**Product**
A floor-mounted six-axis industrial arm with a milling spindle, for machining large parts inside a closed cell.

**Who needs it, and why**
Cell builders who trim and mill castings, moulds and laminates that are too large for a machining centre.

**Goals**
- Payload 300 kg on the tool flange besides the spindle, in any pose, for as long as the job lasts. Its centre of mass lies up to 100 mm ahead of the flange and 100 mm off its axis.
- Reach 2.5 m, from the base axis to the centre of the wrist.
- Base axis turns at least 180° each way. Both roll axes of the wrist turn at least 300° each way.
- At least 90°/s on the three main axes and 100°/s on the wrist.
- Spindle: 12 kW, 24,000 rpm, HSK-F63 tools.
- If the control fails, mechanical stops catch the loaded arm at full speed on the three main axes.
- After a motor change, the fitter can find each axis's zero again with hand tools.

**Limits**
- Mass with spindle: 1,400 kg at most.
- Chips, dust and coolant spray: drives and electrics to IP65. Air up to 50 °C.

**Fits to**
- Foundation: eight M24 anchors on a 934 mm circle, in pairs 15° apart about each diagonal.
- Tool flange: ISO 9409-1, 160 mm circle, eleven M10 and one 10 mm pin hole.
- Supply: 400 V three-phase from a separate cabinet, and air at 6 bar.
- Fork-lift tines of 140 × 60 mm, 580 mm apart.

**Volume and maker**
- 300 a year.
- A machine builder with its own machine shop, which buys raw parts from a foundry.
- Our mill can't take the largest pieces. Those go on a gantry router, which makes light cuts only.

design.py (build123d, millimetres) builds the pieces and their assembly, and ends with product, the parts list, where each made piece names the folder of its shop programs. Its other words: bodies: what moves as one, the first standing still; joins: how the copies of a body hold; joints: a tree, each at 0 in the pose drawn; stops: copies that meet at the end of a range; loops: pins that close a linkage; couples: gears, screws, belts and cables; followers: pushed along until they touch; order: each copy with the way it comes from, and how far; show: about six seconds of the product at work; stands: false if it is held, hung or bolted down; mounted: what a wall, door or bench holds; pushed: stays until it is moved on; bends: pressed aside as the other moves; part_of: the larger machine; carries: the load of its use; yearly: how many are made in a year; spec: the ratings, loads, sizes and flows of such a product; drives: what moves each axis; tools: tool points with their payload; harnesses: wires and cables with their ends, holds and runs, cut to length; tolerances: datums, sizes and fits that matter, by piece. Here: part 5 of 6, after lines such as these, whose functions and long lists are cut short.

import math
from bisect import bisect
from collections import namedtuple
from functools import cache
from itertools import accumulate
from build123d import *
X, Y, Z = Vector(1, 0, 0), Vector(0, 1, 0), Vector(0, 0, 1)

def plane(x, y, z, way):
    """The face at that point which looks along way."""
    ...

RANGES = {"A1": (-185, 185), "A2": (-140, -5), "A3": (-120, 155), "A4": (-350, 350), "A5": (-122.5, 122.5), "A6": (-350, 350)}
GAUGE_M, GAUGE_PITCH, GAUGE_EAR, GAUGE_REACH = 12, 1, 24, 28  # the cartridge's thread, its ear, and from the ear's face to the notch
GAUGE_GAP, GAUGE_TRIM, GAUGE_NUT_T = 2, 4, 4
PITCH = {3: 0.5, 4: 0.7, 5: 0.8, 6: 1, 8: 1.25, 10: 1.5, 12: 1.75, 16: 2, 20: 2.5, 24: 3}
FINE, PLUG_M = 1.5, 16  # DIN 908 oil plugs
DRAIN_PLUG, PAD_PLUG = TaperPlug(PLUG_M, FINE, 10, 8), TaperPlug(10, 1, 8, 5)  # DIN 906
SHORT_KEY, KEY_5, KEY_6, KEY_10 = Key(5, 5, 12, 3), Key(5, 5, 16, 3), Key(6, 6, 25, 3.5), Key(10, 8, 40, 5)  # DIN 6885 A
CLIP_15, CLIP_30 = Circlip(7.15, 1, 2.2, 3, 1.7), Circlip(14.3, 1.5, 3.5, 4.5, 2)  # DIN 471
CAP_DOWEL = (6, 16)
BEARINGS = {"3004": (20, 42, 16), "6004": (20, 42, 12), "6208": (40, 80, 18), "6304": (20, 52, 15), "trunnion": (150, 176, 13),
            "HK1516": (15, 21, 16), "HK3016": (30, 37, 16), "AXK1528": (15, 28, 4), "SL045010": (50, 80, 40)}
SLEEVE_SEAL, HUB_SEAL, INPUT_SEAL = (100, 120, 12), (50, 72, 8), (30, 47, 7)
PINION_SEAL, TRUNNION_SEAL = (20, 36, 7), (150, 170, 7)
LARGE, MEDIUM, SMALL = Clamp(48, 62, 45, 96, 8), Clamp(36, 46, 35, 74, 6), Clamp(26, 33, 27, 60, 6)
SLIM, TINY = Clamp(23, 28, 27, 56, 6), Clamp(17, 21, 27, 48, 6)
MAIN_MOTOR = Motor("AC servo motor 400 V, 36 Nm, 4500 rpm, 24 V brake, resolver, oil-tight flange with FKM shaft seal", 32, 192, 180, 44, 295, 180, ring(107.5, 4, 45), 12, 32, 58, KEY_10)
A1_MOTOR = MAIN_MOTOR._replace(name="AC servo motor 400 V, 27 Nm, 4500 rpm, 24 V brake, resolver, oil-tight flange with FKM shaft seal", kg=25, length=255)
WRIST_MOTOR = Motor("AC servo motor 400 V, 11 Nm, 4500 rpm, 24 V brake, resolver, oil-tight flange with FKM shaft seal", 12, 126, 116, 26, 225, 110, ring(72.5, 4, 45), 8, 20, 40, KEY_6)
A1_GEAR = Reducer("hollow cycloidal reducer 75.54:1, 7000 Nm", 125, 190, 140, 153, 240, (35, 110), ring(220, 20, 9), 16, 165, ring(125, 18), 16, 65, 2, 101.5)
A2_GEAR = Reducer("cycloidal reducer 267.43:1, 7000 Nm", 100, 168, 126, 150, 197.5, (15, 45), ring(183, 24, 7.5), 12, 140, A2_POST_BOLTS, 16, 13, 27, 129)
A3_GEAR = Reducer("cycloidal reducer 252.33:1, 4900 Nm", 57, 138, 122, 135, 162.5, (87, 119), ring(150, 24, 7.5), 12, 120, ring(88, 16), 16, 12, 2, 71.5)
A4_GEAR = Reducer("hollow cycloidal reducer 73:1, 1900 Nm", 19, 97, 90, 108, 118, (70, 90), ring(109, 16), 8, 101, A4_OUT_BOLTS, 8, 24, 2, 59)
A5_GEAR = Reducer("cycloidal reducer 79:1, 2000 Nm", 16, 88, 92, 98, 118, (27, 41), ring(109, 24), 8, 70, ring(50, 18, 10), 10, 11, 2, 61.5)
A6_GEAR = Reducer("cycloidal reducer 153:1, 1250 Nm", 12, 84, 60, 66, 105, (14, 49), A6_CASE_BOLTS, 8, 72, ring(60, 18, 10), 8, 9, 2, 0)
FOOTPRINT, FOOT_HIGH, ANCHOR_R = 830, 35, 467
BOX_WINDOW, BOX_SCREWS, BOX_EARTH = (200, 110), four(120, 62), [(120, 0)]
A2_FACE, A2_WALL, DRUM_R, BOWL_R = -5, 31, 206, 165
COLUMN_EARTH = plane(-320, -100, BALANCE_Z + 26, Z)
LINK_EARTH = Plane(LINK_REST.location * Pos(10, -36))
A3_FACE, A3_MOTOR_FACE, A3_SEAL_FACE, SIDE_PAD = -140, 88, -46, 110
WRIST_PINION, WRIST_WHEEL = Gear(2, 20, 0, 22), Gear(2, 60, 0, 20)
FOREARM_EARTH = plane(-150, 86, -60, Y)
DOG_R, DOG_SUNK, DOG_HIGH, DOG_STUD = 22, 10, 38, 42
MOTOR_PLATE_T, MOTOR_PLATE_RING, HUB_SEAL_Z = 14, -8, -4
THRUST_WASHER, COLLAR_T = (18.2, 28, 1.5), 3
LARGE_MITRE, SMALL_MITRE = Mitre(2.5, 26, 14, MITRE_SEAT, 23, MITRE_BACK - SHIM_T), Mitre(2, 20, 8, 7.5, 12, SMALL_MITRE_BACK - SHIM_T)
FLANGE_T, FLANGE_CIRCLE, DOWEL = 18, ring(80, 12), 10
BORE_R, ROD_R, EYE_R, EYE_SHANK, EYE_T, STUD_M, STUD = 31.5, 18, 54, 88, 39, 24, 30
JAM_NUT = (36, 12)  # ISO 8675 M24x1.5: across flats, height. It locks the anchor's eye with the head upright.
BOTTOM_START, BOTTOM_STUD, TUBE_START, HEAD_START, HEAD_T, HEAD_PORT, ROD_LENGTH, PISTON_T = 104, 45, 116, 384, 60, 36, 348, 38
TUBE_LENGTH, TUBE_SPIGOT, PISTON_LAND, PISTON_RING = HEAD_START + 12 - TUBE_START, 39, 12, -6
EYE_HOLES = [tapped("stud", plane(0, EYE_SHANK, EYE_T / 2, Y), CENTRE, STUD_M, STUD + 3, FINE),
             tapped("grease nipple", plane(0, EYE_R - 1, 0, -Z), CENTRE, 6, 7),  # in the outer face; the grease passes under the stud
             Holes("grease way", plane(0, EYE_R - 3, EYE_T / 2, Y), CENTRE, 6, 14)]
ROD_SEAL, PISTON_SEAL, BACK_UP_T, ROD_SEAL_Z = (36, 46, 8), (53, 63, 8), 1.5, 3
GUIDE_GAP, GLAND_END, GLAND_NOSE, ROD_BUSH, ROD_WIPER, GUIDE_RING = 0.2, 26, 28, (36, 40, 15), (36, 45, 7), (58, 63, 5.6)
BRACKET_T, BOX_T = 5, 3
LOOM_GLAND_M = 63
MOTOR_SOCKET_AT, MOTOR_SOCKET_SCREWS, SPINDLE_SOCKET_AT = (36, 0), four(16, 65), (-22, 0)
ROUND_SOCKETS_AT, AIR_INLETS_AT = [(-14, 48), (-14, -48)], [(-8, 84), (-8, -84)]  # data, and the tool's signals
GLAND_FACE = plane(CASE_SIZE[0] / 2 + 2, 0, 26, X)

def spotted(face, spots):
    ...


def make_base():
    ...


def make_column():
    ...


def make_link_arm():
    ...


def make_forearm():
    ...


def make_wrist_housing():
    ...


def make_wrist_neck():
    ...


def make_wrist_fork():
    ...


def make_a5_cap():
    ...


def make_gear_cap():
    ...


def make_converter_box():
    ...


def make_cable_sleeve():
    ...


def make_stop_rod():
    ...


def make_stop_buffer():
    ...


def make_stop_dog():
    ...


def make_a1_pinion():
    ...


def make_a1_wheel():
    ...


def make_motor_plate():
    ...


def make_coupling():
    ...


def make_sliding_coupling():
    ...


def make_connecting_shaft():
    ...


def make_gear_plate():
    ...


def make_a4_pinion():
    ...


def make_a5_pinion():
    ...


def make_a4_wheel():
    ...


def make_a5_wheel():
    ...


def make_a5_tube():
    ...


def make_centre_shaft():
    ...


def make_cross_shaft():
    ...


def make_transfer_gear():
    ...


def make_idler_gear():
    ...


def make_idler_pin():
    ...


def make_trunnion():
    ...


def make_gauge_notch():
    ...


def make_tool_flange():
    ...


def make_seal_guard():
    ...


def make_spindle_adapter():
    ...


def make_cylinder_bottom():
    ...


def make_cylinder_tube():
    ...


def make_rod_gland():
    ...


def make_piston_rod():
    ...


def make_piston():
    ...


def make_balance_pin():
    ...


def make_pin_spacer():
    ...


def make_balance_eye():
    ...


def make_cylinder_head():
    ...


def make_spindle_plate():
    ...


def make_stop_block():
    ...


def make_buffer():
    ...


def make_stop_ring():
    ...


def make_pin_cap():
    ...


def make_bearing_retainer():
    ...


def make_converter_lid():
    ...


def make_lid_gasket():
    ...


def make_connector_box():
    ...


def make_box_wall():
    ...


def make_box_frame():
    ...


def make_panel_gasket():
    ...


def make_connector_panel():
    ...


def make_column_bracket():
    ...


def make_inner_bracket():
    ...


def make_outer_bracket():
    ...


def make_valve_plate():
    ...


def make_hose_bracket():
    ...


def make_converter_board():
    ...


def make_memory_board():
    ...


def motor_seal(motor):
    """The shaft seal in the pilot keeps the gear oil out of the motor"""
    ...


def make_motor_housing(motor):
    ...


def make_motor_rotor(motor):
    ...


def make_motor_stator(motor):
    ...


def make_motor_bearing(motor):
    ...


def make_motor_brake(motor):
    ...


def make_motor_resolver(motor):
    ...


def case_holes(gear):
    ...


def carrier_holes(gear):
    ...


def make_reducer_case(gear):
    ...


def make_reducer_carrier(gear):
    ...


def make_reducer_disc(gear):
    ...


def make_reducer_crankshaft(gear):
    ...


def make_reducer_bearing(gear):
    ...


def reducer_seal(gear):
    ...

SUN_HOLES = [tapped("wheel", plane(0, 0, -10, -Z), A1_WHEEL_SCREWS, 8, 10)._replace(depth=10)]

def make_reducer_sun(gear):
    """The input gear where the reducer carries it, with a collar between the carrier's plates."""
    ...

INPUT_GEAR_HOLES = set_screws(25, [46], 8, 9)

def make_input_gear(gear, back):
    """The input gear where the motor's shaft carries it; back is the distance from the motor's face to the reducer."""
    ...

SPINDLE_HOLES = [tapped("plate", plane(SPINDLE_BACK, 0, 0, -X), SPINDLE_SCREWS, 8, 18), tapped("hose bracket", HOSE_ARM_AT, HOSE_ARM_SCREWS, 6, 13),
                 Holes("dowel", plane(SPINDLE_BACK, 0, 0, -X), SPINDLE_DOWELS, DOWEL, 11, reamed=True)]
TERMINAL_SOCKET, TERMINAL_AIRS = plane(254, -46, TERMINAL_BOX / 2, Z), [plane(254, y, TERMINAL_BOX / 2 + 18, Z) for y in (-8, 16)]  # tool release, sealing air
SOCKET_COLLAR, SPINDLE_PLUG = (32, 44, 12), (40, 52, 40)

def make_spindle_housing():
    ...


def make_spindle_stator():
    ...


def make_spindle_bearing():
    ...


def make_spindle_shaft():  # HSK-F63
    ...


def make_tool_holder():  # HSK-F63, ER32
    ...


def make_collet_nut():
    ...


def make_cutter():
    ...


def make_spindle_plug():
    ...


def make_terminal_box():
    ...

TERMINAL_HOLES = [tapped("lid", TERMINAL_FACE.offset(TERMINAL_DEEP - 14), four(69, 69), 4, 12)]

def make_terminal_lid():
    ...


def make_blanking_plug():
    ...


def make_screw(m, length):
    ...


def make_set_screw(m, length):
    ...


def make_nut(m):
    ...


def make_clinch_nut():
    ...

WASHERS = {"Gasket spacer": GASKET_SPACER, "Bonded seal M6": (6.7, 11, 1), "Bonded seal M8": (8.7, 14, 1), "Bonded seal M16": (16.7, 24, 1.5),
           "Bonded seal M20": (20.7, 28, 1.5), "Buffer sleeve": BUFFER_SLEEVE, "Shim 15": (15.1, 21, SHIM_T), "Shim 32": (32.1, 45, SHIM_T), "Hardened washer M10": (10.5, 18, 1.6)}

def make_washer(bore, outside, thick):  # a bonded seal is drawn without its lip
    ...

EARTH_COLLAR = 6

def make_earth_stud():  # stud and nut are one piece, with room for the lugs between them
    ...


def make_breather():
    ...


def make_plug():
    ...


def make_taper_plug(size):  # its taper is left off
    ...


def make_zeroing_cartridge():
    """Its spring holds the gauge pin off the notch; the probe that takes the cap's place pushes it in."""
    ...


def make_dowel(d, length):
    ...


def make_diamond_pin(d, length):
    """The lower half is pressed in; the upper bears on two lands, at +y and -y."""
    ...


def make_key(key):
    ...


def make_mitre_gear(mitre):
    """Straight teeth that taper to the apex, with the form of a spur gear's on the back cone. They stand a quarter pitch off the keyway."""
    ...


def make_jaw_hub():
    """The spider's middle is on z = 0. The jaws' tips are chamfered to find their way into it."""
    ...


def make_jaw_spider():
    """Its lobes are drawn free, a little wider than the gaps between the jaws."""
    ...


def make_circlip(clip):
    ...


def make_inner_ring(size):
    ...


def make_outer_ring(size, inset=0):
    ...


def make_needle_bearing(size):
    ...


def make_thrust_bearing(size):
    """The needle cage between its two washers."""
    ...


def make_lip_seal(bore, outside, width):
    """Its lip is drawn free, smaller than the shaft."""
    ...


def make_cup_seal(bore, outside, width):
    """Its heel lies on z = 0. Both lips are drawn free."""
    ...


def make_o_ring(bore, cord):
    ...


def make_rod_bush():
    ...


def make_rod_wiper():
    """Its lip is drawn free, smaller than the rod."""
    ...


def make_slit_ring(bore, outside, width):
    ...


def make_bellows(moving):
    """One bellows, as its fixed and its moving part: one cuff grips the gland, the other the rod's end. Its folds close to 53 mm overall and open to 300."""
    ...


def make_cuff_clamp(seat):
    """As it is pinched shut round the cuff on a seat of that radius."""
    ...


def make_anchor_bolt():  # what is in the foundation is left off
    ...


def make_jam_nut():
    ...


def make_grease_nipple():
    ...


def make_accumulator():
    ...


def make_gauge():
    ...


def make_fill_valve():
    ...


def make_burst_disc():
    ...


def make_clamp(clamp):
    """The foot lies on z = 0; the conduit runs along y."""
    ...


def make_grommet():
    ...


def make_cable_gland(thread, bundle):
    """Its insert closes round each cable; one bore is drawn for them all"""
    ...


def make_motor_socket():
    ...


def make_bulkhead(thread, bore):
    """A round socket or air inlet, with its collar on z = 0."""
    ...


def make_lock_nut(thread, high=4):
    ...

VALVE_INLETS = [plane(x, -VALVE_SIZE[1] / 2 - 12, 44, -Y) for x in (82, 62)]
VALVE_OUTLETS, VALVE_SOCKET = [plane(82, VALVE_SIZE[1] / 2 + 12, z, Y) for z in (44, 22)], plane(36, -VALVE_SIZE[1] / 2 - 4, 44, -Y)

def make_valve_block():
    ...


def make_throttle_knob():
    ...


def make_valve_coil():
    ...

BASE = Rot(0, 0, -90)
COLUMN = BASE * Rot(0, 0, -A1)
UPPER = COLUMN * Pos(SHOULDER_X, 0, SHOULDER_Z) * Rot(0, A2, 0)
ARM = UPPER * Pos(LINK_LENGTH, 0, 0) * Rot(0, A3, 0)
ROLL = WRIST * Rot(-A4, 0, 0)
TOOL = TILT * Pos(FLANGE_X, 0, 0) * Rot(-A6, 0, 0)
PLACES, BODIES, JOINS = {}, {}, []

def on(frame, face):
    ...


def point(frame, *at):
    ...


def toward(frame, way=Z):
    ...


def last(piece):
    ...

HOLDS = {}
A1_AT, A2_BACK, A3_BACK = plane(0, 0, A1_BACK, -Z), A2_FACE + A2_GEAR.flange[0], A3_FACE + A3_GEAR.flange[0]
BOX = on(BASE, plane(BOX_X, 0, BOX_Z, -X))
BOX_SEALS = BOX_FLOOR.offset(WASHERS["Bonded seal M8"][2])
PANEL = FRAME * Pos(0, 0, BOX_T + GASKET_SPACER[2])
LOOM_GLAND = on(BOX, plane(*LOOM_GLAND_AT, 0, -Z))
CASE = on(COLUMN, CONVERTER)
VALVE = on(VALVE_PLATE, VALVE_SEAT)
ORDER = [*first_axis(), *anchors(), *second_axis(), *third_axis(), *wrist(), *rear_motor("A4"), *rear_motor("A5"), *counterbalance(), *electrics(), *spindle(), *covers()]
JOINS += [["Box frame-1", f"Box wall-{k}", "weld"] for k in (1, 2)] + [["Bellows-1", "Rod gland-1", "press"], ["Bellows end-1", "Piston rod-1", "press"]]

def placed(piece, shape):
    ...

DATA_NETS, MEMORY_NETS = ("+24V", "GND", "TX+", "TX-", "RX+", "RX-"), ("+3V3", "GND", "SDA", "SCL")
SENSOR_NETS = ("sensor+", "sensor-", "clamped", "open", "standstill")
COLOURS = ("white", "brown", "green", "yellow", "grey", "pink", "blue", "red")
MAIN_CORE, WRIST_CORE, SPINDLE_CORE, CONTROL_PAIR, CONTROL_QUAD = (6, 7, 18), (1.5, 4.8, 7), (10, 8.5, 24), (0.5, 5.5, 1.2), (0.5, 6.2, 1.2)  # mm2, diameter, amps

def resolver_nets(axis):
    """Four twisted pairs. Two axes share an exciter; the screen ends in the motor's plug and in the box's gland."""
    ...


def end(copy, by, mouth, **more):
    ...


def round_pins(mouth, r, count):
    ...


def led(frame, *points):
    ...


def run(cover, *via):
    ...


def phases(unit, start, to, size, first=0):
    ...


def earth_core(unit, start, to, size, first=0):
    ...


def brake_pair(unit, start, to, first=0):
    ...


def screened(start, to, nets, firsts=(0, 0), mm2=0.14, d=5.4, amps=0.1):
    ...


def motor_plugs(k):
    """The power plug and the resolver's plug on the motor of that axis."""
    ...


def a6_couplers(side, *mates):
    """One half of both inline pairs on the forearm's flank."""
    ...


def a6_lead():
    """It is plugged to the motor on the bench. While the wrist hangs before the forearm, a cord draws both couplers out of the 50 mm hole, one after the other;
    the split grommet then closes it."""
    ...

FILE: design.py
def cable_set():
    def behind(spot):
        return on(PANEL, plane(*spot, BOX_T - 22, -Z))

    ends = {"motors": end("Motor socket-1", "ferrule", behind(MOTOR_SOCKET_AT), pins={str(k + 1): point(behind(MOTOR_SOCKET_AT), 7 * (k % 4 - 1.5), 9 * (k // 4 - 4), 0) for k in range(37)}),
            **{name: end(f"Round socket-{k}", "ferrule", behind(spot), pins=round_pins(behind(spot), 7, 7)) for k, (name, spot) in enumerate(zip(("data", "signals"), ROUND_SOCKETS_AT), 1)},
            "supply": end("Spindle socket-1", "ferrule", behind(SPINDLE_SOCKET_AT), pins=round_pins(behind(SPINDLE_SOCKET_AT), 13, 8)),
            "converter": {"board": "Converter board-1", "ref": "J7"},
            "spindle": end("Spindle terminal box-1", "heavy-duty 13", on(TOOL, TERMINAL_SOCKET.offset(SPINDLE_PLUG[2])), drawn="Spindle plug-1", amps=40, fitted_in_place=True),
            "spindle air": end("Spindle terminal box-1", "fitting", on(TOOL, TERMINAL_AIRS[0])),
            "valve": end("Valve block-1", "M8 3", on(VALVE, VALVE_SOCKET)), "valve air": end("Valve block-1", "fitting", on(VALVE, VALVE_OUTLETS[0])),
            "throttle": end("Valve block-1", "fitting", on(VALVE, VALVE_OUTLETS[1])), "sealing air": end("Spindle terminal box-1", "fitting", on(TOOL, TERMINAL_AIRS[1]))}
    wires = [earth_core("spindle", "supply", "spindle", SPINDLE_CORE)]
    cables = [*phases("spindle", "supply", "spindle", SPINDLE_CORE), screened("supply", "spindle", ("fan+", "fan-", "hot+", "hot-"), (4, 4), *CONTROL_QUAD),
              screened("signals", "valve", ("valve+", "valve-"), (len(SENSOR_NETS), 0), *CONTROL_PAIR),
              screened("data", "converter", DATA_NETS), screened("signals", "spindle", SENSOR_NETS, (0, 8)),
              {"kind": "grey PU hose 6x4", "d": 6, "from": "valve air", "to": "spindle air"}, {"kind": "white PU hose 4x2.5", "d": 4, "from": "throttle", "to": "sealing air"}]
    for k in range(1, 7):
        ends[f"power {k}"], ends[f"resolver {k}"] = motor_plugs(k) if k < 6 else a6_couplers(-1, "A6 lead.power coupler", "A6 lead.resolver coupler")
        ends[f"channel {k}"] = {"board": "Converter board-1", "ref": f"J{k}", "keyed": "labels"}
        size, first, way = MAIN_CORE if k < 4 else WRIST_CORE, 6 * (k - 1), (f"A{k}", "motors", f"power {k}")
        wires.append(earth_core(*way, size, first))
        cables += [*phases(*way, size, first), brake_pair(*way, first), screened(f"channel {k}", f"resolver {k}", resolver_nets(k))]
    ends["power 1"].update(exit=toward(COLUMN), row=toward(COLUMN, Y))
    for plug in ("power", "resolver"):
        ends[f"{plug} 3"].update(exit=toward(ARM, -Y), row=toward(ARM, Z))
    for k, (inlet, port) in enumerate(zip(AIR_INLETS_AT, VALVE_INLETS), 1):
        ends.update({f"air {k}": end(f"Air inlet-{k}", "fitting", behind(inlet)), f"port {k}": end("Valve block-1", "fitting", on(VALVE, port))})
        cables.append({"kind": "blue PU hose 8x6", "d": 8, "from": f"air {k}", "to": f"port {k}"})
    studs = ((on(BOX, BOX_SEALS) * Pos(*BOX_EARTH[0]), -X), (on(COLUMN, COLUMN_EARTH), X), (on(UPPER, LINK_EARTH), -X), (on(ARM, FOREARM_EARTH), -Y))
    for k, (stud, way) in enumerate(studs, 1):
        ends[f"earth {k}"] = {"on": f"Earth stud-{k}", "by": "ring M8", "at": point(stud, 0, 0, EARTH_COLLAR), "out": toward(stud, way), "row": toward(stud)}
        wires.append(["PE", f"earth {k - 1}.1" if k > 1 else "motors.37", f"earth {k}.1", "6 mm2 flex 600 V green-yellow"])
    gland = on(CASE, GLAND_FACE)
    holds = {**HOLDS, "gland": {"by": "Cable gland-1", "at": point(gland, 0, 0, 8), "along": toward(gland)},
             "box": {"by": "Loom gland-1", "at": point(LOOM_GLAND, 0, 0, 8), "along": toward(LOOM_GLAND)}}
    runs = [
        *[run("", socket, length, "box") for socket, length in (("motors", 200), ("data", 210), ("signals", 210), ("supply", 200), ("air 1", 220), ("air 2", 220))],
        run("sleeve", "box", 77, "base"), run("", "box", 180, *led(BOX, (20, -15, 50), (70, -5, 30)), "earth 1"), run("", "tub", 440, *led(COLUMN, (-20, -60, 770), (-130, -125, 700)), "earth 2"),
        run("", "root", 270, "earth 3"), run("", "rear", 140, "earth 4"),
        run("sleeve", "base", 960, *led(BASE, (-140, 0, 78), (-30, 0, 104), (0, 0, 200), (0, 0, 480)), "tub"),
        run("sleeve", "tub", 600, *led(COLUMN, (-40, 0, 860), (-165, -10, 910), (-290, -20, 850)), "power 1"),
        run("", "tub", 575, *led(COLUMN, (-30, 20, 760), (-200, 40, 780), (-400, 50, 730)), "resolver 1"),
        run("sleeve", "tub", 560, *led(COLUMN, (-10, 70, 830), (-20, 190, 810), (40, 265, 720)), "power 2"), run("", "tub", 600, *led(COLUMN, (-5, 50, 830), (-10, 190, 800), (60, 270, 680)), "resolver 2"),
        run("conduit 48", "tub", 800, *led(COLUMN, (5, 45, 800), (0, 170, 830), (-40, 290, 720), (-140, 290, 585)), "tail"),
        run("sleeve", "tail", 320, *led(COLUMN, (-390, 256, 540), (-425, 236, 460)), "gland"),
        run("", "gland", 120, "converter"), *[run("", "gland", length, f"channel {k}") for k, length in enumerate((140, 130, 120, 120, 130, 140), 1)],
        run("conduit 48", "tail", 1080, *led(COLUMN, (-400, 240, 520), (-430, 180, 400), (-410, 50, 325), (-380, -130, 335), (-260, -320, 390)), "shelf"),
        # Both branches cross A2 close to its axis, so they need little slack and never hang below the column's bracket.
        # The motors' branch twists at A3, which a corrugated conduit of its size would not bear: it runs in an abrasion sleeve.
        run("sleeve", "shelf", 620, *led(COLUMN, (100, -360, 480), (230, -345, 590)), "root"),
        run("sleeve", "root", 1240, *led(UPPER, (200, -300, -50), (600, -280, 0), (960, -262, 20), (1040, -280, 34), (1088, -320, 22)), "head"),
        run("sleeve", "head", 650, *led(UPPER, (1160, -375, -100), (1160, -365, -210), (1130, -270, -268)), "inner"),
        run("sleeve", "inner", 625, *led(ARM, (258, -20, 122), (185, 95, 134), (20, 120, 142)), "rear"),
        *[run(cover, "rear", length, *led(ARM, *way), f"{socket} {k}") for socket, cover in (("power", "sleeve"), ("resolver", ""))
          for k, length, way in ((4, 520, [(-400, 105, 30), (-530, 105, 40)]), (5, 540, [(-400, 105, -70), (-530, 105, -115)]))],
        run("sleeve", "rear", 260, *led(ARM, (-205, 150, 25)), "power 3"), run("", "rear", 250, "resolver 3"),
        run("sleeve", "rear", 370, *led(ARM, (-225, 113, 0), (-240, 113, -110)), "power 6"), run("", "rear", 280, *led(ARM, (-215, 113, 10), (-235, 113, -80)), "resolver 6"),
        run("conduit 48", "shelf", 850, *led(COLUMN, (120, -440, 520), (400, -490, 680)), "flank"),
        run("conduit 48", "flank", 1470, *led(UPPER, (560, -415, 85), (800, -405, 110), (1020, -440, 60), (1160, -520, -100), (1150, -500, -290), (1100, -350, -382)), "outer"),
        *[run("", "outer", 318, *led(ARM, (355, -20, 100)), port) for port in ("port 1", "port 2", "valve")],
        run("grey sleeve", "outer", 338, *led(ARM, (392, -10, 92)), "plate"),
        run("", "valve air", 365, *led(ARM, (335, 230, 110), (370, 150, 150), (395, 90, 95)), "plate"),
        # The spindle's hose has one loop for A4 and one for A5 and A6, each long enough for the whole of their ranges. The clamp on the neck between them keeps both
        # off the cutter
        run("grey conduit 26", "plate", 1370, *led(ROLL, (-640, 230, 125), (-675, 340, 35), (-580, 440, 75), (-465, 405, 170), (-365, 310, 260), (-285, 200, 290),
                                                   (-230, 75, 225), (-220, -50, 140)), "neck"),
        run("grey conduit 26", "neck", 1600, *led(ROLL, (-135, -285, -40), (-40, -385, -80), (70, -285, -160), (15, -130, -135), (-85, -175, 10), (-105, -170, 165),
                                                  (-5, -225, 290), (150, -235, 375)), "tool"),
        run("", "throttle", 365, *led(ARM, (345, 235, 90), (378, 160, 135), (398, 90, 90)), "plate"),
        run("grey sleeve", "tool", 76, "spindle"), run("", "tool", 114, "spindle air"), run("", "tool", 126, "sealing air")]
    return {"name": "Cable set", "after": last("Conduit clamp 26"), "ends": ends, "holds": holds, "runs": runs, "wires": wires, "cables": cables}


HARNESSES = [cable_set(), a6_lead(), {
    "name": "Memory lead", "after": "Memory board-1", "runs": [{"via": ["converter", 145, *led(CASE, (-54, -62, 40), (54, -64, 40)), "memory"], "dressed": True}],
    "ends": {"converter": {"board": "Converter board-1", "ref": "J8"}, "memory": {"board": "Memory board-1", "ref": "J1"}},
    "wires": [[net, f"converter.{k}", f"memory.{k}", f"AWG26 {colour}", 0.01] for k, (net, colour) in enumerate(zip(MEMORY_NETS, COLOURS), 1)]}]


if __name__ == "__main__":
    assembly = Compound(children=[
        *placed("Base", make_base()),  # Base
        *placed("Drain plug", make_taper_plug(DRAIN_PLUG)),  # Drain plug
        *placed("Stop block", make_stop_block()),  # Stop block
        *placed("Stop buffer", make_stop_buffer()),  # Stop buffer
        *placed("Stop rod", make_stop_rod()),  # Stop rod
        *placed("Set screw M10x20", make_set_screw(10, 20)),  # Set screw M10x20
        *placed("Column", make_column()),  # Column
        *placed("A1 reducer case", make_reducer_case(A1_GEAR)),  # A1 reducer case
        *placed("A1 reducer seal", make_lip_seal(*reducer_seal(A1_GEAR))),  # A1 reducer seal
        *placed("A1 reducer carrier", make_reducer_carrier(A1_GEAR)),  # A1 reducer carrier
        *placed("A1 reducer bearing", make_reducer_bearing(A1_GEAR)),  # A1 reducer bearing
        *placed("A1 reducer disc", make_reducer_disc(A1_GEAR)),  # A1 reducer disc
        *placed("A1 reducer crankshaft", make_reducer_crankshaft(A1_GEAR)),  # A1 reducer crankshaft
        *placed("A1 input gear", make_reducer_sun(A1_GEAR)),  # A1 input gear
        *placed("O ring 375x3", make_o_ring(375, 3)),  # O ring 375x3
        *placed("O ring 200x3", make_o_ring(200, 3)),  # O ring 200x3
        *placed("A1 wheel", make_a1_wheel()),  # A1 wheel
        *placed("Stop ring", make_stop_ring()),  # Stop ring
        *placed("Stop dog", make_stop_dog()),  # Stop dog
        *placed("Cable sleeve", make_cable_sleeve()),  # Cable sleeve
        *placed("O ring 95x3", make_o_ring(95, 3)),  # O ring 95x3
        *placed("Sleeve seal", make_lip_seal(*SLEEVE_SEAL)),  # Sleeve seal
        *placed("Oil plug", make_plug()),  # Oil plug
        *placed("A1 motor housing", make_motor_housing(A1_MOTOR)),  # A1 motor housing
        *placed("A1 motor stator", make_motor_stator(A1_MOTOR)),  # A1 motor stator
        *placed("A1 motor brake", make_motor_brake(A1_MOTOR)),  # A1 motor brake
        *placed("A1 motor resolver", make_motor_resolver(A1_MOTOR)),  # A1 motor resolver
        *placed("A1 motor bearing", make_motor_bearing(A1_MOTOR)),  # A1 motor bearing
        *placed("A1 motor seal", make_lip_seal(*motor_seal(A1_MOTOR))),  # A1 motor seal
        *placed("A1 motor rotor", make_motor_rotor(A1_MOTOR)),  # A1 motor rotor
        *placed("Key 10x8x40", make_key(KEY_10)),  # Key 10x8x40
        *placed("O ring 177x2", make_o_ring(177, 2)),  # O ring 177x2
        *placed("A1 pinion", make_a1_pinion()),  # A1 pinion
        *placed("Set screw M8x8", make_set_screw(8, 8)),  # Set screw M8x8
        *placed("A2 reducer case", make_reducer_case(A2_GEAR)),  # A2 reducer case
        *placed("A2 reducer seal", make_lip_seal(*reducer_seal(A2_GEAR))),  # A2 reducer seal
        *placed("A2 reducer carrier", make_reducer_carrier(A2_GEAR)),  # A2 reducer carrier
        *placed("A2 reducer bearing", make_reducer_bearing(A2_GEAR)),  # A2 reducer bearing
        *placed("A2 reducer disc", make_reducer_disc(A2_GEAR)),  # A2 reducer disc
        *placed("A2 reducer crankshaft", make_reducer_crankshaft(A2_GEAR)),  # A2 reducer crankshaft
        *placed("O ring 331x3", make_o_ring(331, 3)),  # O ring 331x3
        *placed("O ring 255x3", make_o_ring(255, 3)),  # O ring 255x3
        *placed("Link arm", make_link_arm()),  # Link arm
        *placed("Buffer", make_buffer()),  # Buffer
        *placed("Buffer sleeve", make_washer(*WASHERS["Buffer sleeve"])),  # Buffer sleeve
        *placed("Motor plate", make_motor_plate()),  # Motor plate
        *placed("Hub seal", make_lip_seal(*HUB_SEAL)),  # Hub seal
        *placed("O ring 251x3", make_o_ring(251, 3)),  # O ring 251x3
        *placed("Main motor housing", make_motor_housing(MAIN_MOTOR)),  # Main motor housing
        *placed("Main motor stator", make_motor_stator(MAIN_MOTOR)),  # Main motor stator
        *placed("Main motor brake", make_motor_brake(MAIN_MOTOR)),  # Main motor brake
        *placed("Main motor resolver", make_motor_resolver(MAIN_MOTOR)),  # Main motor resolver
        *placed("Main motor bearing", make_motor_bearing(MAIN_MOTOR)),  # Main motor bearing
        *placed("Main motor seal", make_lip_seal(*motor_seal(MAIN_MOTOR))),  # Main motor seal
        *placed("Main motor rotor", make_motor_rotor(MAIN_MOTOR)),  # Main motor rotor
        *placed("A2 input gear", make_input_gear(A2_GEAR, A2_WALL + MOTOR_PLATE_T - A2_BACK)),  # A2 input gear
        *placed("Zeroing cartridge", make_zeroing_cartridge()),  # Zeroing cartridge
        *placed("Cartridge nut", make_lock_nut(GAUGE_M, GAUGE_NUT_T)),  # Cartridge nut
        *placed("Gauge notch", make_gauge_notch()),  # Gauge notch
        *placed("Forearm", make_forearm()),  # Forearm
        *placed("Pad plug", make_taper_plug(PAD_PLUG)),  # Pad plug
        *placed("Input seal", make_lip_seal(*INPUT_SEAL)),  # Input seal
        *placed("A3 reducer case", make_reducer_case(A3_GEAR)),  # A3 reducer case
        *placed("A3 reducer seal", make_lip_seal(*reducer_seal(A3_GEAR))),  # A3 reducer seal
        *placed("A3 reducer carrier", make_reducer_carrier(A3_GEAR)),  # A3 reducer carrier
        *placed("A3 reducer bearing", make_reducer_bearing(A3_GEAR)),  # A3 reducer bearing
        *placed("A3 reducer disc", make_reducer_disc(A3_GEAR)),  # A3 reducer disc
        *placed("A3 reducer crankshaft", make_reducer_crankshaft(A3_GEAR)),  # A3 reducer crankshaft
        *placed("O ring 271x3", make_o_ring(271, 3)),  # O ring 271x3
        *placed("O ring 140x3", make_o_ring(140, 3)),  # O ring 140x3
        *placed("A3 input gear", make_input_gear(A3_GEAR, A3_MOTOR_FACE - A3_BACK)),  # A3 input gear
        *placed("Wrist housing", make_wrist_housing()),  # Wrist housing
        *placed("A4 reducer case", make_reducer_case(A4_GEAR)),  # A4 reducer case
        *placed("A4 reducer seal", make_lip_seal(*reducer_seal(A4_GEAR))),  # A4 reducer seal
        *placed("A4 reducer carrier", make_reducer_carrier(A4_GEAR)),  # A4 reducer carrier
        *placed("A4 reducer bearing", make_reducer_bearing(A4_GEAR)),  # A4 reducer bearing
        *placed("A4 reducer disc", make_reducer_disc(A4_GEAR)),  # A4 reducer disc
        *placed("A4 reducer crankshaft", make_reducer_crankshaft(A4_GEAR)),  # A4 reducer crankshaft
        *placed("A4 input gear", make_reducer_sun(A4_GEAR)),  # A4 input gear
        *placed("O ring 189x3", make_o_ring(189, 3)),  # O ring 189x3
        *placed("O ring 115x3", make_o_ring(115, 3)),  # O ring 115x3
        *placed("Needle bearing HK3016", make_needle_bearing("HK3016")),  # Needle bearing HK3016
        *placed("Key 5x5x16", make_key(KEY_5)),  # Key 5x5x16
        *placed("A4 wheel", make_a4_wheel()),  # A4 wheel
        *placed("Wrist neck", make_wrist_neck()),  # Wrist neck
        *placed("Wrist fork", make_wrist_fork()),  # Wrist fork
        *placed("A5 reducer case", make_reducer_case(A5_GEAR)),  # A5 reducer case
        *placed("A5 reducer seal", make_lip_seal(*reducer_seal(A5_GEAR))),  # A5 reducer seal
        *placed("A5 reducer carrier", make_reducer_carrier(A5_GEAR)),  # A5 reducer carrier
        *placed("A5 reducer bearing", make_reducer_bearing(A5_GEAR)),  # A5 reducer bearing
        *placed("A5 reducer disc", make_reducer_disc(A5_GEAR)),  # A5 reducer disc
        *placed("A5 reducer crankshaft", make_reducer_crankshaft(A5_GEAR)),  # A5 reducer crankshaft
        *placed("A5 input gear", make_reducer_sun(A5_GEAR)),  # A5 input gear
        *placed("O ring 171x3", make_o_ring(171, 3)),  # O ring 171x3
        *placed("O ring 120x3", make_o_ring(120, 3)),  # O ring 120x3
        *placed("Large mitre gear", make_mitre_gear(LARGE_MITRE)),  # Large mitre gear
        *placed("Shim 32", make_washer(*WASHERS["Shim 32"])),  # Shim 32
        *placed("A5 tube", make_a5_tube()),  # A5 tube
        *placed("Bearing 6208 inner ring", make_inner_ring("6208")),  # Bearing 6208 inner ring
        *placed("Bearing 6208 outer ring", make_outer_ring("6208")),  # Bearing 6208 outer ring
        *placed("Needle bearing HK1516", make_needle_bearing("HK1516")),  # Needle bearing HK1516
        *placed("Centre shaft", make_centre_shaft()),  # Centre shaft
        *placed("Circlip", make_circlip(CLIP_15)),  # Circlip
        *placed("Thrust bearing", make_thrust_bearing("AXK1528")),  # Thrust bearing
        *placed("Thrust washer", make_washer(*THRUST_WASHER)),  # Thrust washer
        *placed("Key 5x5x12", make_key(SHORT_KEY)),  # Key 5x5x12
        *placed("Small mitre gear", make_mitre_gear(SMALL_MITRE)),  # Small mitre gear
        *placed("Shim 15", make_washer(*WASHERS["Shim 15"])),  # Shim 15
        *placed("Trunnion seal", make_lip_seal(*TRUNNION_SEAL)),  # Trunnion seal
        *placed("Bearing trunnion inner ring", make_inner_ring("trunnion")),  # Bearing trunnion inner ring
        *placed("Bearing trunnion outer ring", make_outer_ring("trunnion")),  # Bearing trunnion outer ring
        *placed("Trunnion", make_trunnion()),  # Trunnion
        *placed("Cross shaft", make_cross_shaft()),  # Cross shaft
        *placed("Bearing 6304 inner ring", make_inner_ring("6304")),  # Bearing 6304 inner ring
        *placed("Bearing 6304 outer ring", make_outer_ring("6304")),  # Bearing 6304 outer ring
        *placed("Bearing retainer", make_bearing_retainer()),  # Bearing retainer
        *placed("Transfer gear", make_transfer_gear()),  # Transfer gear
        *placed("A6 reducer case", make_reducer_case(A6_GEAR)),  # A6 reducer case
        *placed("A6 reducer seal", make_lip_seal(*reducer_seal(A6_GEAR))),  # A6 reducer seal
        *placed("A6 reducer carrier", make_reducer_carrier(A6_GEAR)),  # A6 reducer carrier
        *placed("A6 reducer bearing", make_reducer_bearing(A6_GEAR)),  # A6 reducer bearing
        *placed("A6 reducer disc", make_reducer_disc(A6_GEAR)),  # A6 reducer disc
        *placed("A6 reducer crankshaft", make_reducer_crankshaft(A6_GEAR)),  # A6 reducer crankshaft
        *placed("A6 input gear", make_reducer_sun(A6_GEAR)),  # A6 input gear
        *placed("O ring 163x3", make_o_ring(163, 3)),  # O ring 163x3
        *placed("Seal guard", make_seal_guard()),  # Seal guard
        *placed("Cap dowel", make_dowel(*CAP_DOWEL)),  # Cap dowel
        *placed("Cap diamond pin", make_diamond_pin(*CAP_DOWEL)),  # Cap diamond pin
        *placed("Gear cap", make_gear_cap()),  # Gear cap
        *placed("Idler gear", make_idler_gear()),  # Idler gear
        *placed("Idler pin", make_idler_pin()),  # Idler pin
        *placed("A5 cap", make_a5_cap()),  # A5 cap
        *placed("A5 wheel", make_a5_wheel()),  # A5 wheel
        *placed("Wheel circlip", make_circlip(CLIP_30)),  # Wheel circlip
        *placed("Key 6x6x25", make_key(KEY_6)),  # Key 6x6x25
        *placed("Gear plate", make_gear_plate()),  # Gear plate
        *placed("O ring 203x3", make_o_ring(203, 3)),  # O ring 203x3
        *placed("Pinion seal", make_lip_seal(*PINION_SEAL)),  # Pinion seal
        *placed("Bearing 6004 inner ring", make_inner_ring("6004")),  # Bearing 6004 inner ring
        *placed("Bearing 6004 outer ring", make_outer_ring("6004")),  # Bearing 6004 outer ring
        *placed("Bearing 3004 inner ring", make_inner_ring("3004")),  # Bearing 3004 inner ring
        *placed("Bearing 3004 outer ring", make_outer_ring("3004")),  # Bearing 3004 outer ring
        *placed("A4 pinion", make_a4_pinion()),  # A4 pinion
        *placed("Jaw hub", make_jaw_hub()),  # Jaw hub
        *placed("Jaw spider", make_jaw_spider()),  # Jaw spider
        *placed("Coupling", make_coupling()),  # Coupling
        *placed("Set screw M5x5", make_set_screw(5, 5)),  # Set screw M5x5
        *placed("A5 pinion", make_a5_pinion()),  # A5 pinion
        *placed("Bonded seal M8", make_washer(*WASHERS["Bonded seal M8"])),  # Bonded seal M8
        *placed("Wrist motor housing", make_motor_housing(WRIST_MOTOR)),  # Wrist motor housing
        *placed("Wrist motor stator", make_motor_stator(WRIST_MOTOR)),  # Wrist motor stator
        *placed("Wrist motor brake", make_motor_brake(WRIST_MOTOR)),  # Wrist motor brake
        *placed("Wrist motor resolver", make_motor_resolver(WRIST_MOTOR)),  # Wrist motor resolver
        *placed("Wrist motor bearing", make_motor_bearing(WRIST_MOTOR)),  # Wrist motor bearing
        *placed("Wrist motor seal", make_lip_seal(*motor_seal(WRIST_MOTOR))),  # Wrist motor seal
        *placed("Wrist motor rotor", make_motor_rotor(WRIST_MOTOR)),  # Wrist motor rotor
        *placed("O ring 107x2", make_o_ring(107, 2)),  # O ring 107x2
        *placed("Sliding coupling", make_sliding_coupling()),  # Sliding coupling
        *placed("Hardened washer M10", make_washer(*WASHERS["Hardened washer M10"])),  # Hardened washer M10
        *placed("Connecting shaft", make_connecting_shaft()),  # Connecting shaft
        *placed("Balance pin", make_balance_pin()),  # Balance pin
        *placed("Pin spacer", make_pin_spacer()),  # Pin spacer
        *placed("Cylinder tube", make_cylinder_tube()),  # Cylinder tube
        *placed("Cylinder bottom", make_cylinder_bottom()),  # Cylinder bottom
        *placed("Cylinder head", make_cylinder_head()),  # Cylinder head
        *placed("Piston rod", make_piston_rod()),  # Piston rod
        *placed("O ring 23x3", make_o_ring(23, 3)),  # O ring 23x3
        *placed("Piston", make_piston()),  # Piston
        *placed("Piston seal", make_cup_seal(*PISTON_SEAL)),  # Piston seal
        *placed("Piston back-up ring", make_slit_ring(*PISTON_SEAL[:2], BACK_UP_T)),  # Piston back-up ring
        *placed("Guide ring", make_slit_ring(*GUIDE_RING[:2], GUIDE_RING[2] - 0.1)),  # Guide ring
        *placed("Rod gland", make_rod_gland()),  # Rod gland
        *placed("Rod seal", make_cup_seal(*ROD_SEAL)),  # Rod seal
        *placed("Rod back-up ring", make_slit_ring(*ROD_SEAL[:2], BACK_UP_T)),  # Rod back-up ring
        *placed("Rod bush", make_rod_bush()),  # Rod bush
        *placed("Rod wiper", make_rod_wiper()),  # Rod wiper
        *placed("O ring 58x3", make_o_ring(58, 3)),  # O ring 58x3
        *placed("Bellows", make_bellows(False)),  # Bellows
        *placed("Bellows end", make_bellows(True)),  # Bellows end
        *placed("Gland cuff clamp", make_cuff_clamp(GLAND_NOSE)),  # Gland cuff clamp
        *placed("Rod cuff clamp", make_cuff_clamp(ROD_R)),  # Rod cuff clamp
        *placed("Jam nut", make_jam_nut()),  # Jam nut
        *placed("Balance eye", make_balance_eye()),  # Balance eye
        *placed("Bearing SL045010 inner ring", make_inner_ring("SL045010")),  # Bearing SL045010 inner ring
        *placed("Bearing SL045010 outer ring", make_outer_ring("SL045010", 0.5)),  # Bearing SL045010 outer ring
        *placed("Grease nipple", make_grease_nipple()),  # Grease nipple
        *placed("Breather", make_breather()),  # Breather
        *placed("Bonded seal M20", make_washer(*WASHERS["Bonded seal M20"])),  # Bonded seal M20
        *placed("Bonded seal M16", make_washer(*WASHERS["Bonded seal M16"])),  # Bonded seal M16
        *placed("Accumulator", make_accumulator()),  # Accumulator
        *placed("Pressure gauge", make_gauge()),  # Pressure gauge
        *placed("Fill valve", make_fill_valve()),  # Fill valve
        *placed("Burst disc", make_burst_disc()),  # Burst disc
        *placed("Pin cap", make_pin_cap()),  # Pin cap
        *placed("Connector panel", make_connector_panel()),  # Connector panel
        *placed("Motor socket", make_motor_socket()),  # Motor socket
        *placed("Nut M4", make_nut(4)),  # Nut M4
        *placed("Round socket", make_bulkhead(25, 19)),  # Round socket
        *placed("Round socket nut", make_lock_nut(25)),  # Round socket nut
        *placed("Spindle socket", make_bulkhead(40, 33)),  # Spindle socket
        *placed("Spindle socket nut", make_lock_nut(40)),  # Spindle socket nut
        *placed("Air inlet", make_bulkhead(16, 8)),  # Air inlet
        *placed("Air inlet nut", make_lock_nut(16)),  # Air inlet nut
        *placed("Conduit clamp 26", make_clamp(SMALL)),  # Conduit clamp 26
        *placed("Conduit clamp 36", make_clamp(MEDIUM)),  # Conduit clamp 36
        *placed("Conduit clamp 23", make_clamp(SLIM)),  # Conduit clamp 23
        *placed("Conduit clamp 17", make_clamp(TINY)),  # Conduit clamp 17
        *placed("Connector box", make_connector_box()),  # Connector box
        *placed("Box wall", make_box_wall()),  # Box wall
        *placed("Box frame", make_box_frame()),  # Box frame
        *placed("Clinch nut", make_clinch_nut()),  # Clinch nut
        *placed("Loom gland", make_cable_gland(LOOM_GLAND_M, MEDIUM.bore)),  # Loom gland
        *placed("Loom gland nut", make_lock_nut(LOOM_GLAND_M)),  # Loom gland nut
        *placed("Earth stud", make_earth_stud()),  # Earth stud
        *placed("Column bracket", make_column_bracket()),  # Column bracket
        *placed("Conduit clamp 48", make_clamp(LARGE)),  # Conduit clamp 48
        *placed("Nut M8", make_nut(8)),  # Nut M8
        *placed("Inner bracket", make_inner_bracket()),  # Inner bracket
        *placed("Nut M6", make_nut(6)),  # Nut M6
        *placed("Outer bracket", make_outer_bracket()),  # Outer bracket
        *placed("Valve plate", make_valve_plate()),  # Valve plate
        *placed("Valve block", make_valve_block()),  # Valve block
        *placed("Valve coil", make_valve_coil()),  # Valve coil
        *placed("Throttle knob", make_throttle_knob()),  # Throttle knob
        *placed("Grommet", make_grommet()),  # Grommet
        *placed("Converter box", make_converter_box()),  # Converter box
        *placed("Bonded seal M6", make_washer(*WASHERS["Bonded seal M6"])),  # Bonded seal M6
        *placed("Cable gland", make_cable_gland(32, 18)),  # Cable gland
        *placed("Converter board", make_converter_board()),  # Converter board
        *placed("Memory board", make_memory_board()),  # Memory board
        *placed("Tool flange", make_tool_flange()),  # Tool flange
        *placed("Dowel", make_dowel(DOWEL, 2 * DOWEL)),  # Dowel
        *placed("Diamond pin", make_diamond_pin(DOWEL, 2 * DOWEL)),  # Diamond pin
        *placed("Spindle adapter", make_spindle_adapter()),  # Spindle adapter
        *placed("Spindle plate", make_spindle_plate()),  # Spindle plate
        *placed("Spindle housing", make_spindle_housing()),  # Spindle housing
        *placed("Spindle stator", make_spindle_stator()),  # Spindle stator
        *placed("Spindle terminal box", make_terminal_box()),  # Spindle terminal box
        *placed("Spindle bearing", make_spindle_bearing()),  # Spindle bearing
        *placed("Spindle shaft", make_spindle_shaft()),  # Spindle shaft
        *placed("Terminal lid", make_terminal_lid()),  # Terminal lid

        *placed("Blanking plug", make_blanking_plug()),  # Blanking plug
        *placed("Hose bracket", make_hose_bracket()),  # Hose bracket
        *placed("Spindle plug", make_spindle_plug()),  # Spindle plug
        *placed("Tool holder", make_tool_holder()),  # Tool holder
        *placed("Collet nut", make_collet_nut()),  # Collet nut
        *placed("Cutter", make_cutter()),  # Cutter
        *placed("Panel gasket", make_panel_gasket()),  # Panel gasket
        *placed("Lid gasket", make_lid_gasket()),  # Lid gasket
        *placed("Gasket spacer", make_washer(*WASHERS["Gasket spacer"])),  # Gasket spacer
        *placed("Converter lid", make_converter_lid()),  # Converter lid
        *placed("Anchor bolt", make_anchor_bolt()),  # Anchor bolt
        *placed("Screw M8x25", make_screw(8, 25)),  # Screw M8x25
        *placed("Screw M16x55", make_screw(16, 55)),  # Screw M16x55
        *placed("Screw M10x25", make_screw(10, 25)),  # Screw M10x25
        *placed("Screw M16x60", make_screw(16, 60)),  # Screw M16x60
        *placed("Screw M12x35", make_screw(12, 35)),  # Screw M12x35
        *placed("Screw M12x50", make_screw(12, 50)),  # Screw M12x50
        *placed("Screw M16x140", make_screw(16, 140)),  # Screw M16x140
        *placed("Screw M8x30", make_screw(8, 30)),  # Screw M8x30
        *placed("Screw M8x35", make_screw(8, 35)),  # Screw M8x35
        *placed("Screw M5x10", make_screw(5, 10)),  # Screw M5x10
        *placed("Screw M6x35", make_screw(6, 35)),  # Screw M6x35
        *placed("Screw M8x45", make_screw(8, 45)),  # Screw M8x45
        *placed("Screw M6x20", make_screw(6, 20)),  # Screw M6x20
        *placed("Screw M8x50", make_screw(8, 50)),  # Screw M8x50
        *placed("Screw M8x40", make_screw(8, 40)),  # Screw M8x40
        *placed("Screw M10x35", make_screw(10, 35)),  # Screw M10x35
        *placed("Screw M8x20", make_screw(8, 20)),  # Screw M8x20
        *placed("Screw M4x16", make_screw(4, 16)),  # Screw M4x16
        *placed("Screw M8x16", make_screw(8, 16)),  # Screw M8x16
        *placed("Screw M6x25", make_screw(6, 25)),  # Screw M6x25
        *placed("Screw M6x16", make_screw(6, 16)),  # Screw M6x16
        *placed("Screw M3x8", make_screw(3, 8)),  # Screw M3x8
        *placed("Screw M10x30", make_screw(10, 30)),  # Screw M10x30
        *placed("Screw M4x12", make_screw(4, 12)),  # Screw M4x12
        *placed("Screw M5x16", make_screw(5, 16)),  # Screw M5x16
    ])


# ================================================================ the product

ORANGE, BLACK, GREY, BRIGHT = "#e2621f paint", "#222327 paint", "#c9cbcd plastic", "ground steel"
IRON, CAST_AL, AL, C45, CRMO, S355, SHEET = "ductile iron", "aluminium A356", "aluminium 6061-T6", "steel C45", "alloy steel 42CrMo4", "structural steel S355", "steel DC01"
MADE = {
    (IRON, BLACK): ["Base"], (IRON, ORANGE): ["Column", "Link arm", "Wrist housing", "Wrist neck", "Wrist fork"],
    (CAST_AL, ORANGE): ["Forearm", "A5 cap", "Gear cap"], (CAST_AL, BLACK): ["Converter box"],
    (AL, "aluminium"): ["Gear plate", "Spindle adapter", "Spindle plate"], (S355, "zinc steel"): ["Seal guard"], ("foam", "black rubber"): ["Lid gasket", "Panel gasket"],
    (CRMO, BRIGHT): ["Stop rod", "Gauge notch"], (C45, "steel"): ["Coupling", "Sliding coupling", "Connecting shaft", "Cross shaft", "Trunnion"], (CRMO, "steel"): ["Balance pin", "Stop block"],
    (CRMO, "blackened steel"): ["Stop dog"],
    (C45, "blackened steel"): ["Motor plate", "Tool flange", "Balance eye", "Pin spacer", "Piston"], (C45, "chrome"): ["Piston rod"],
    ("case-hardening steel 16MnCr5", "steel"): ["A1 pinion", "A1 wheel", "A4 pinion", "A5 pinion", "A4 wheel", "A5 wheel", "Transfer gear", "Idler gear",
                                                "A5 tube", "Centre shaft", "Idler pin"],
    (S355, BLACK): ["Cylinder tube", "Cylinder bottom", "Cylinder head", "Pin cap", "Column bracket", "Inner bracket", "Outer bracket", "Valve plate", "Hose bracket"],
    (S355, ORANGE): ["Stop ring"], (S355, "steel"): ["Cable sleeve"],
    ("cast iron", "blackened steel"): ["Rod gland"],
    (SHEET, BLACK): ["Connector box", "Box wall", "Box frame", "Connector panel", "Converter lid"],
    (SHEET, "steel"): ["Bearing retainer"], ("TPU", "#e8e0d0 plastic"): ["Buffer", "Stop buffer"],  # polyurethane, 55 Shore D
    ("FR4", "green plastic"): ["Converter board", "Memory board"]}


def female(patterns):
    return [{"male": False, "d": h.d, "pitch": h.pitch or PITCH[h.d], "from": point(place), "to": point(place, 0, 0, -h.thread)}
            for h in patterns if h.thread for place in spotted(h.plane, h.spots)]


def thread(d, start, end, male=True, pitch=FINE):
    return {"male": male, "d": d, "pitch": pitch, "from": [0, 0, start], "to": [0, 0, end]}


def bought(name, finish, grams, material="steel", threads=()):
    return {"bought": name, "finish": finish, "material": material, "grams": round(grams, 1), **({"threads": list(threads)} if threads else {})}


def pieces():
    made = {name: {"folder": name.lower().replace(" ", "_"), "material": material, "finish": finish} for (material, finish), names in MADE.items() for name in names}
    made["Cylinder bottom"]["threads"] = [thread(STUD_M, -4, -BOTTOM_STUD)]
    made["Piston rod"]["threads"] = [thread(STUD_M, -PISTON_LAND - 4, -PISTON_T), thread(STUD_M, ROD_LENGTH + 4, ROD_LENGTH + STUD)]
    made["Piston"]["threads"] = [thread(STUD_M, 0, PISTON_T - PISTON_LAND - 1, False)]
    made["Balance eye"]["threads"] = female(EYE_HOLES)
    made["Stop dog"]["threads"] = [thread(24, -4, -DOG_STUD)]
    units = {name: {"bought": "ISO4762 " + name.split()[1], "finish": "blackened steel"} for name in PLACES if name.startswith("Screw")}
    units |= {name: {"bought": standard + name.split()[-1]} for start, standard in (("Set screw", "ISO4026 "), ("Nut", "ISO10511 "))
              for name in PLACES if name.startswith(start)}
    for name in (name for name in PLACES if name.startswith("O ring")):
        bore, cord = map(int, name.split()[-1].split("x"))
        units[name] = bought(f"O-ring {bore} x {cord}, NBR", "black rubber", 0.003 * bore * cord ** 2, "rubber NBR")
    for kind, motor in (("A1", A1_MOTOR), ("Main", MAIN_MOTOR), ("Wrist", WRIST_MOTOR)):
        for part, finish, share in (("housing", BLACK, 0.3), ("stator", "copper", 0.34), ("rotor", "steel", 0.22), ("brake", "zinc steel", 0.1), ("resolver", "brass", 0.02), ("bearing", BRIGHT, 0.01)):
            units[f"{kind} motor {part}"] = bought(motor.name, finish, 1000 * motor.kg * share)
        units[f"{kind} motor seal"] = bought(motor.name, "black rubber", motor.shaft / 3, "rubber FKM")
    for k, (gear, sun) in enumerate(((A1_GEAR, 0.045), (A2_GEAR, 0.005), (A3_GEAR, 0.017), (A4_GEAR, 0.04), (A5_GEAR, 0.028), (A6_GEAR, 0.014)), 1):
        for part, finish, share, holes in (("reducer case", "blackened steel" if k == 6 else ORANGE, 0.36, case_holes(gear)), ("reducer carrier", ORANGE if k == 4 else "blackened steel", 0.36, carrier_holes(gear)),
                                           ("reducer disc", BRIGHT, 0.07, ()), ("reducer crankshaft", "steel", 0.018, ()), ("reducer bearing", BRIGHT, 0.025, ()),
                                           ("reducer seal", "black rubber", 0.002, ()), ("input gear", "steel", sun, SUN_HOLES * (k == 1) + INPUT_GEAR_HOLES * (k in (2, 3)))):
            units[f"A{k} {part}"] = bought(gear.name, finish, 1000 * gear.kg * share, "rubber" if "seal" in part else "steel", female(holes))
    kinds = {"trunnion": "thin section bearing 150 x 176 x 13, radial, 23 kN", "3004": "double-row angular contact ball bearing 3004-2RS, 20 x 42 x 16, C 14.5 kN, C0 9.6 kN",
             "SL045010": "double-row cylindrical roller bearing SL04 5010-PP, 50 x 80 x 40, sealed, with grease groove, C 102 kN, C0 151 kN"}
    for size, grams in (("3004", 90), ("6004", 70), ("6208", 370), ("6304", 140), ("trunnion", 464), ("SL045010", 760)):
        name = kinds.get(size) or "ball bearing {}, {} x {} x {}".format(size + "-2RS" * (size != "6304"), *BEARINGS[size])
        units.update({f"Bearing {size} {part} ring": bought(name, BRIGHT, grams * share) for part, share in (("inner", 0.3), ("outer", 0.7))})
    for size, grams in (("HK1516", 14), ("HK3016", 31)):
        units[f"Needle bearing {size}"] = bought("needle bearing {}, {} x {} x {}".format(size, *BEARINGS[size]), BRIGHT, grams)
    for key in (SHORT_KEY, KEY_5, KEY_6, KEY_10):
        units["Key {}x{}x{}".format(*key)] = bought("parallel key DIN6885 A {} x {} x {}, steel C45".format(*key), "steel", math.prod(key[:3]) * 0.0075)
    for name, size in (("Sleeve seal", SLEEVE_SEAL), ("Hub seal", HUB_SEAL), ("Input seal", INPUT_SEAL), ("Pinion seal", PINION_SEAL), ("Trunnion seal", TRUNNION_SEAL)):
        rubber = "FKM" if size in (HUB_SEAL, INPUT_SEAL) else "NBR"  # these two lips run at 12 and 7 m/s
        units[name] = bought("rotary shaft seal {} x {} x {}, type A, {}".format(*size, rubber.lower()), "black rubber", size[0] * 0.8, "rubber " + rubber)
    for clamp in (LARGE, MEDIUM, SMALL, SLIM, TINY):
        units[f"Conduit clamp {clamp.conduit}"] = bought(f"hinged conduit clamp, size {clamp.conduit}", "black plastic", 2 * clamp.bore, "PA6")
    motor = "milling spindle motor 400 V, 12 kW, 24000 rpm, HSK-F63, air-cooled, with sensors for tool clamped, drawbar open and standstill"
    valve, holder = "solenoid valve 3/2, 24 V 2 W, on a manifold with ducted exhaust and a throttle for sealing air", "preset tool: collet chuck HSK-F63 ER32 with a 10 mm ball end mill"
    mitre = "straight mitre gear of a lapped pair, module {}, {} teeth, case-hardened"
    jaws = "backlash-free jaw coupling, size 14, keyed bores 14, spider 64 Shore D, 16 Nm, 32 Nm peak"
    return made | units | {
        "Large mitre gear": bought(mitre.format(*LARGE_MITRE), "steel", 280), "Small mitre gear": bought(mitre.format(*SMALL_MITRE), "steel", 70),
        "Shim 15": bought("shim ring 15 x 21 x 1, steel, DIN 988", "steel", 1.3), "Shim 32": bought("shim ring 32 x 45 x 1, steel, DIN 988", "steel", 6.2),
        "Circlip": bought("shaft circlip DIN 471 15 x 1, groove 14.3 x 1.1", "blackened steel", 0.7, "spring steel"),
        "Wheel circlip": bought("shaft circlip DIN 471 30 x 1.5, groove 28.6 x 1.6", "blackened steel", 3.3, "spring steel"),
        "Thrust bearing": bought("needle thrust bearing AXK1528 with two washers AS1528, 15 x 28 x 4, C 11 kN", BRIGHT, 10),
        "Thrust washer": bought("thrust washer 18 x 28 x 1.5, sintered bronze, picked from a set of 1.2 to 1.8 in steps of 0.1", "bronze", 4, "bronze"),
        "Jaw hub": bought(jaws, "steel", 100), "Jaw spider": bought(jaws, "#3c8a4a plastic", 4, "TPU"),
        "Hardened washer M10": bought("hardened washer ISO7092 10.5 x 18 x 1.6, 300 HV", "blackened steel", 2.1),
        "Oil plug": bought("screw plug DIN908 M16x1.5 with sealing ring, hexagon socket 8", ORANGE, 22, threads=[thread(PLUG_M, 0, -12)]),
        "Drain plug": bought("magnetic taper plug DIN906 M16x1.5, hexagon socket 8, with thread sealant", "blackened steel", 12, threads=[thread(PLUG_M, 0, -10)]),
        "Pad plug": bought("taper plug DIN906 M10x1, hexagon socket 5, with thread sealant", "zinc steel", 3.5, threads=[thread(PAD_PLUG.m, 0, -PAD_PLUG.length, pitch=PAD_PLUG.pitch)]),
        "Zeroing cartridge": bought("gauge cartridge M12x1 with its sprung gauge pin and cap", ORANGE, 32, threads=[thread(GAUGE_M, GAUGE_NUT_T + GAUGE_TRIM, -20, pitch=GAUGE_PITCH)]),
        "Cartridge nut": bought("lock nut M12x1, 17 across flats", "zinc steel", 4.3, threads=[thread(GAUGE_M, 0, GAUGE_NUT_T, False, GAUGE_PITCH)]),
        "Dowel": {"bought": "ISO2338 10x20"}, "Cap dowel": {"bought": "ISO2338 6x16"}, "Clinch nut": {"bought": "CLINCH M5"},
        "Diamond pin": bought("diamond locating pin 10 m6 x 20, hardened and ground", BRIGHT, 10.6), "Cap diamond pin": bought("diamond locating pin 6 m6 x 16, hardened and ground", BRIGHT, 3),
        "Bonded seal M6": bought("bonded seal M6, 6.7 x 11 x 1, nitrile, 400 bar", "zinc steel", 0.4), "Bonded seal M8": bought("bonded seal M8, 8.7 x 14 x 1, nitrile, 400 bar", "zinc steel", 0.6),
        "Buffer sleeve": bought("steel spacer sleeve 8.4 x 11 x 6", "zinc steel", 1.9),
        "Earth stud": bought("earth stud M8 with toothed collar and nut", "brass", 28, "brass", [thread(8, 0, -12, pitch=PITCH[8])]),
        "Breather": bought("sintered breather M5", "brass", 3, "brass", [thread(5, 0, -5, pitch=PITCH[5])]),
        "Piston seal": bought("U-cup piston seal 63 x 53 x 8, polyurethane 94 Shore A, 400 bar", "#2f62b5 plastic", 7, "TPU"),
        "Rod seal": bought("U-cup rod seal 36 x 46 x 8, polyurethane 94 Shore A, 400 bar", "#2f62b5 plastic", 5, "TPU"),
        "Piston back-up ring": bought("slit back-up ring 53 x 63 x 1.5, 400 bar", "white plastic", 1.9, "acetal (POM)") | {"flexible": True},
        "Rod back-up ring": bought("slit back-up ring 36 x 46 x 1.5, 400 bar", "white plastic", 1.4, "acetal (POM)") | {"flexible": True},
        **{part: bought("rod bellows 36 x 58, 53 to 300 long, with vent hole, NBR", "black rubber", grams, "rubber NBR") for part, grams in (("Bellows", 80), ("Bellows end", 30))},
        **{f"{seat} cuff clamp": bought(f"stepless ear clamp {size}, band 7 x 0.6, stainless", "steel", grams, "stainless steel 304") for seat, size, grams in (("Gland", 62, 7), ("Rod", 42, 5))},
        "Rod wiper": bought("rod wiper seal 36 x 45 x 7/10, NBR", "black rubber", 8, "rubber NBR"),
        "Rod bush": bought("wrapped plain bush 36 x 40 x 15, PTFE-lined bronze", "bronze", 29, "bronze"),
        "Guide ring": bought("slit piston guide ring 63 x 58 x 5.5", "#4a3b2c plastic", 4, "acetal (POM)"),
        "Jam nut": bought("thin hexagon nut ISO8675 M24x1.5", "zinc steel", 62, threads=[thread(STUD_M, 0, JAM_NUT[1], False)]),
        "Grease nipple": bought("grease nipple DIN71412 A M6", "zinc steel", 3, threads=[thread(6, 0, -5, pitch=PITCH[6])]),
        "Bonded seal M16": bought("bonded seal M16, 16.7 x 24 x 1.5, nitrile, 400 bar", "zinc steel", 2.2), "Bonded seal M20": bought("bonded seal M20, 20.7 x 28 x 1.5, nitrile, 400 bar", "zinc steel", 2.6),
        "Accumulator": bought("bladder accumulator 1.5 l, 350 bar, nitrogen at 133 bar", BLACK, 4800, threads=[thread(20, 0, -12)]),
        "Burst disc": bought("burst disc plug M16x1.5, opens at 350 bar", "stainless steel", 55, threads=[thread(PLUG_M, 0, -12)]),
        "Pressure gauge": bought("pressure gauge 63, 0 to 400 bar, M16x1.5 at the back", "stainless steel", 220, threads=[thread(PLUG_M, 0, -12)]),
        "Fill valve": bought("test and fill coupling M16x1.5, 400 bar", "zinc steel", 70, threads=[thread(PLUG_M, 0, -12)]),
        "Motor socket": bought("heavy-duty bulkhead socket, size 24, 36 crimp contacts and earth, potted, with panel gasket, 690 V 40 A", "grey paint", 450, "aluminium"),
        "Round socket": bought("M23 bulkhead socket, potted, with panel gasket, 630 V 28 A", "nickel", 90, "brass", [thread(25, 0, -14)]),
        "Spindle socket": bought("M40 bulkhead socket, potted, with panel gasket, 630 V 70 A", "nickel", 260, "brass", [thread(40, 0, -14)]),
        "Spindle socket nut": bought("lock nut M40x1.5", "nickel", 20, "brass", [thread(40, 0, 4, False)]),
        "Round socket nut": bought("lock nut M25x1.5", "nickel", 12, "brass", [thread(25, 0, 4, False)]),
        "Air inlet": bought("bulkhead push-in fitting for 8 mm hose, M16x1.5, with sealing ring", "nickel", 40, "brass", [thread(16, 0, -14)]),
        "Air inlet nut": bought("lock nut M16x1.5", "nickel", 6, "brass", [thread(16, 0, 4, False)]),
        "Cable gland": bought("EMC cable gland M32x1.5, IP68, with a slit sealing insert and screen contacts for 7 cables of 5.4", "nickel", 90, "brass", [thread(32, 0, -9)]),
        "Loom gland": bought("split EMC cable gland M63x1.5, IP68, with O-ring, screen contacts and a slit insert for each cable and hose", "nickel", 380, "brass", [thread(LOOM_GLAND_M, 0, -9)]),
        "Loom gland nut": bought("lock nut M63x1.5", "nickel", 30, "brass", [thread(LOOM_GLAND_M, 0, 4, False)]),
        "Gasket spacer": bought("steel spacer ring 5.3 x 10 x 2", "zinc steel", 0.9),
        "Anchor bolt": bought("anchor screw M24 with hexagon head and washer", "blackened steel", 290, threads=[thread(24, -25, -FOOT_HIGH, pitch=PITCH[24])]) | {"hosted": True},
        "Spindle plug": bought("rectangular plug with latch, IP65, 4 crimp contacts 690 V 40 A and 9 of 5 A", GREY, 110, "PC"),
        "Grommet": bought("split rubber grommet 50 x 14", "black rubber", 25, "rubber"), "Blanking plug": bought("blind grommet 40", "black rubber", 15, "rubber"),
        "Valve block": bought(valve, BLACK, 800, "aluminium"), "Valve coil": bought(valve, "#8b8d92 plastic", 300, "PA6"), "Throttle knob": bought(valve, "#c9c43a plastic", 10, "PA6"),
        "Spindle housing": bought(motor, "#2e3036 paint", 15000, "aluminium", female(SPINDLE_HOLES)), "Spindle stator": bought(motor, "copper", 7000),
        "Spindle shaft": bought(motor, BRIGHT, 5000), "Spindle bearing": bought(motor, BRIGHT, 300),
        "Spindle terminal box": bought(motor, GREY, 600, "PC", female(TERMINAL_HOLES)), "Terminal lid": bought("lid of the terminal box, 156 x 156", GREY, 150, "PC"),
        "Tool holder": bought(holder, BRIGHT, 1200), "Collet nut": bought(holder, "blackened steel", 150), "Cutter": bought(holder, "#55565a paint", 45)}


def hinge(name, parent, child, frame, way=Z, at=(0, 0, 0), **more):
    return {"name": name, "type": "hinge", "on": parent, "moves": child, "at": point(frame, *at), "axis": toward(frame, way), **more}


def span(axis, now):
    return [limit - now for limit in RANGES[axis]]


def couple(follows, drive, ratio, between, unit=False):
    return {"follows": follows, "drive": drive, "ratio": ratio, "between": between, **({"unit": True} if unit else {})}


def drive(axis, motor, copy, rated, peak, speed, **more):
    return {"joint": axis, "by": [f"{motor} motor stator-{copy}", f"{motor} motor rotor-{copy}"], "rated": rated, "peak": peak, "speed": speed, "brake": True, **more}


WRIST_STAGE = -WRIST_WHEEL.teeth / WRIST_PINION.teeth
product = {
    "name": "Six-axis machining arm, 300 kg, 2.5 m, with milling spindle",
    "yearly": 300,
    "pieces": pieces(),
    "bodies": BODIES,
    "joins": JOINS,
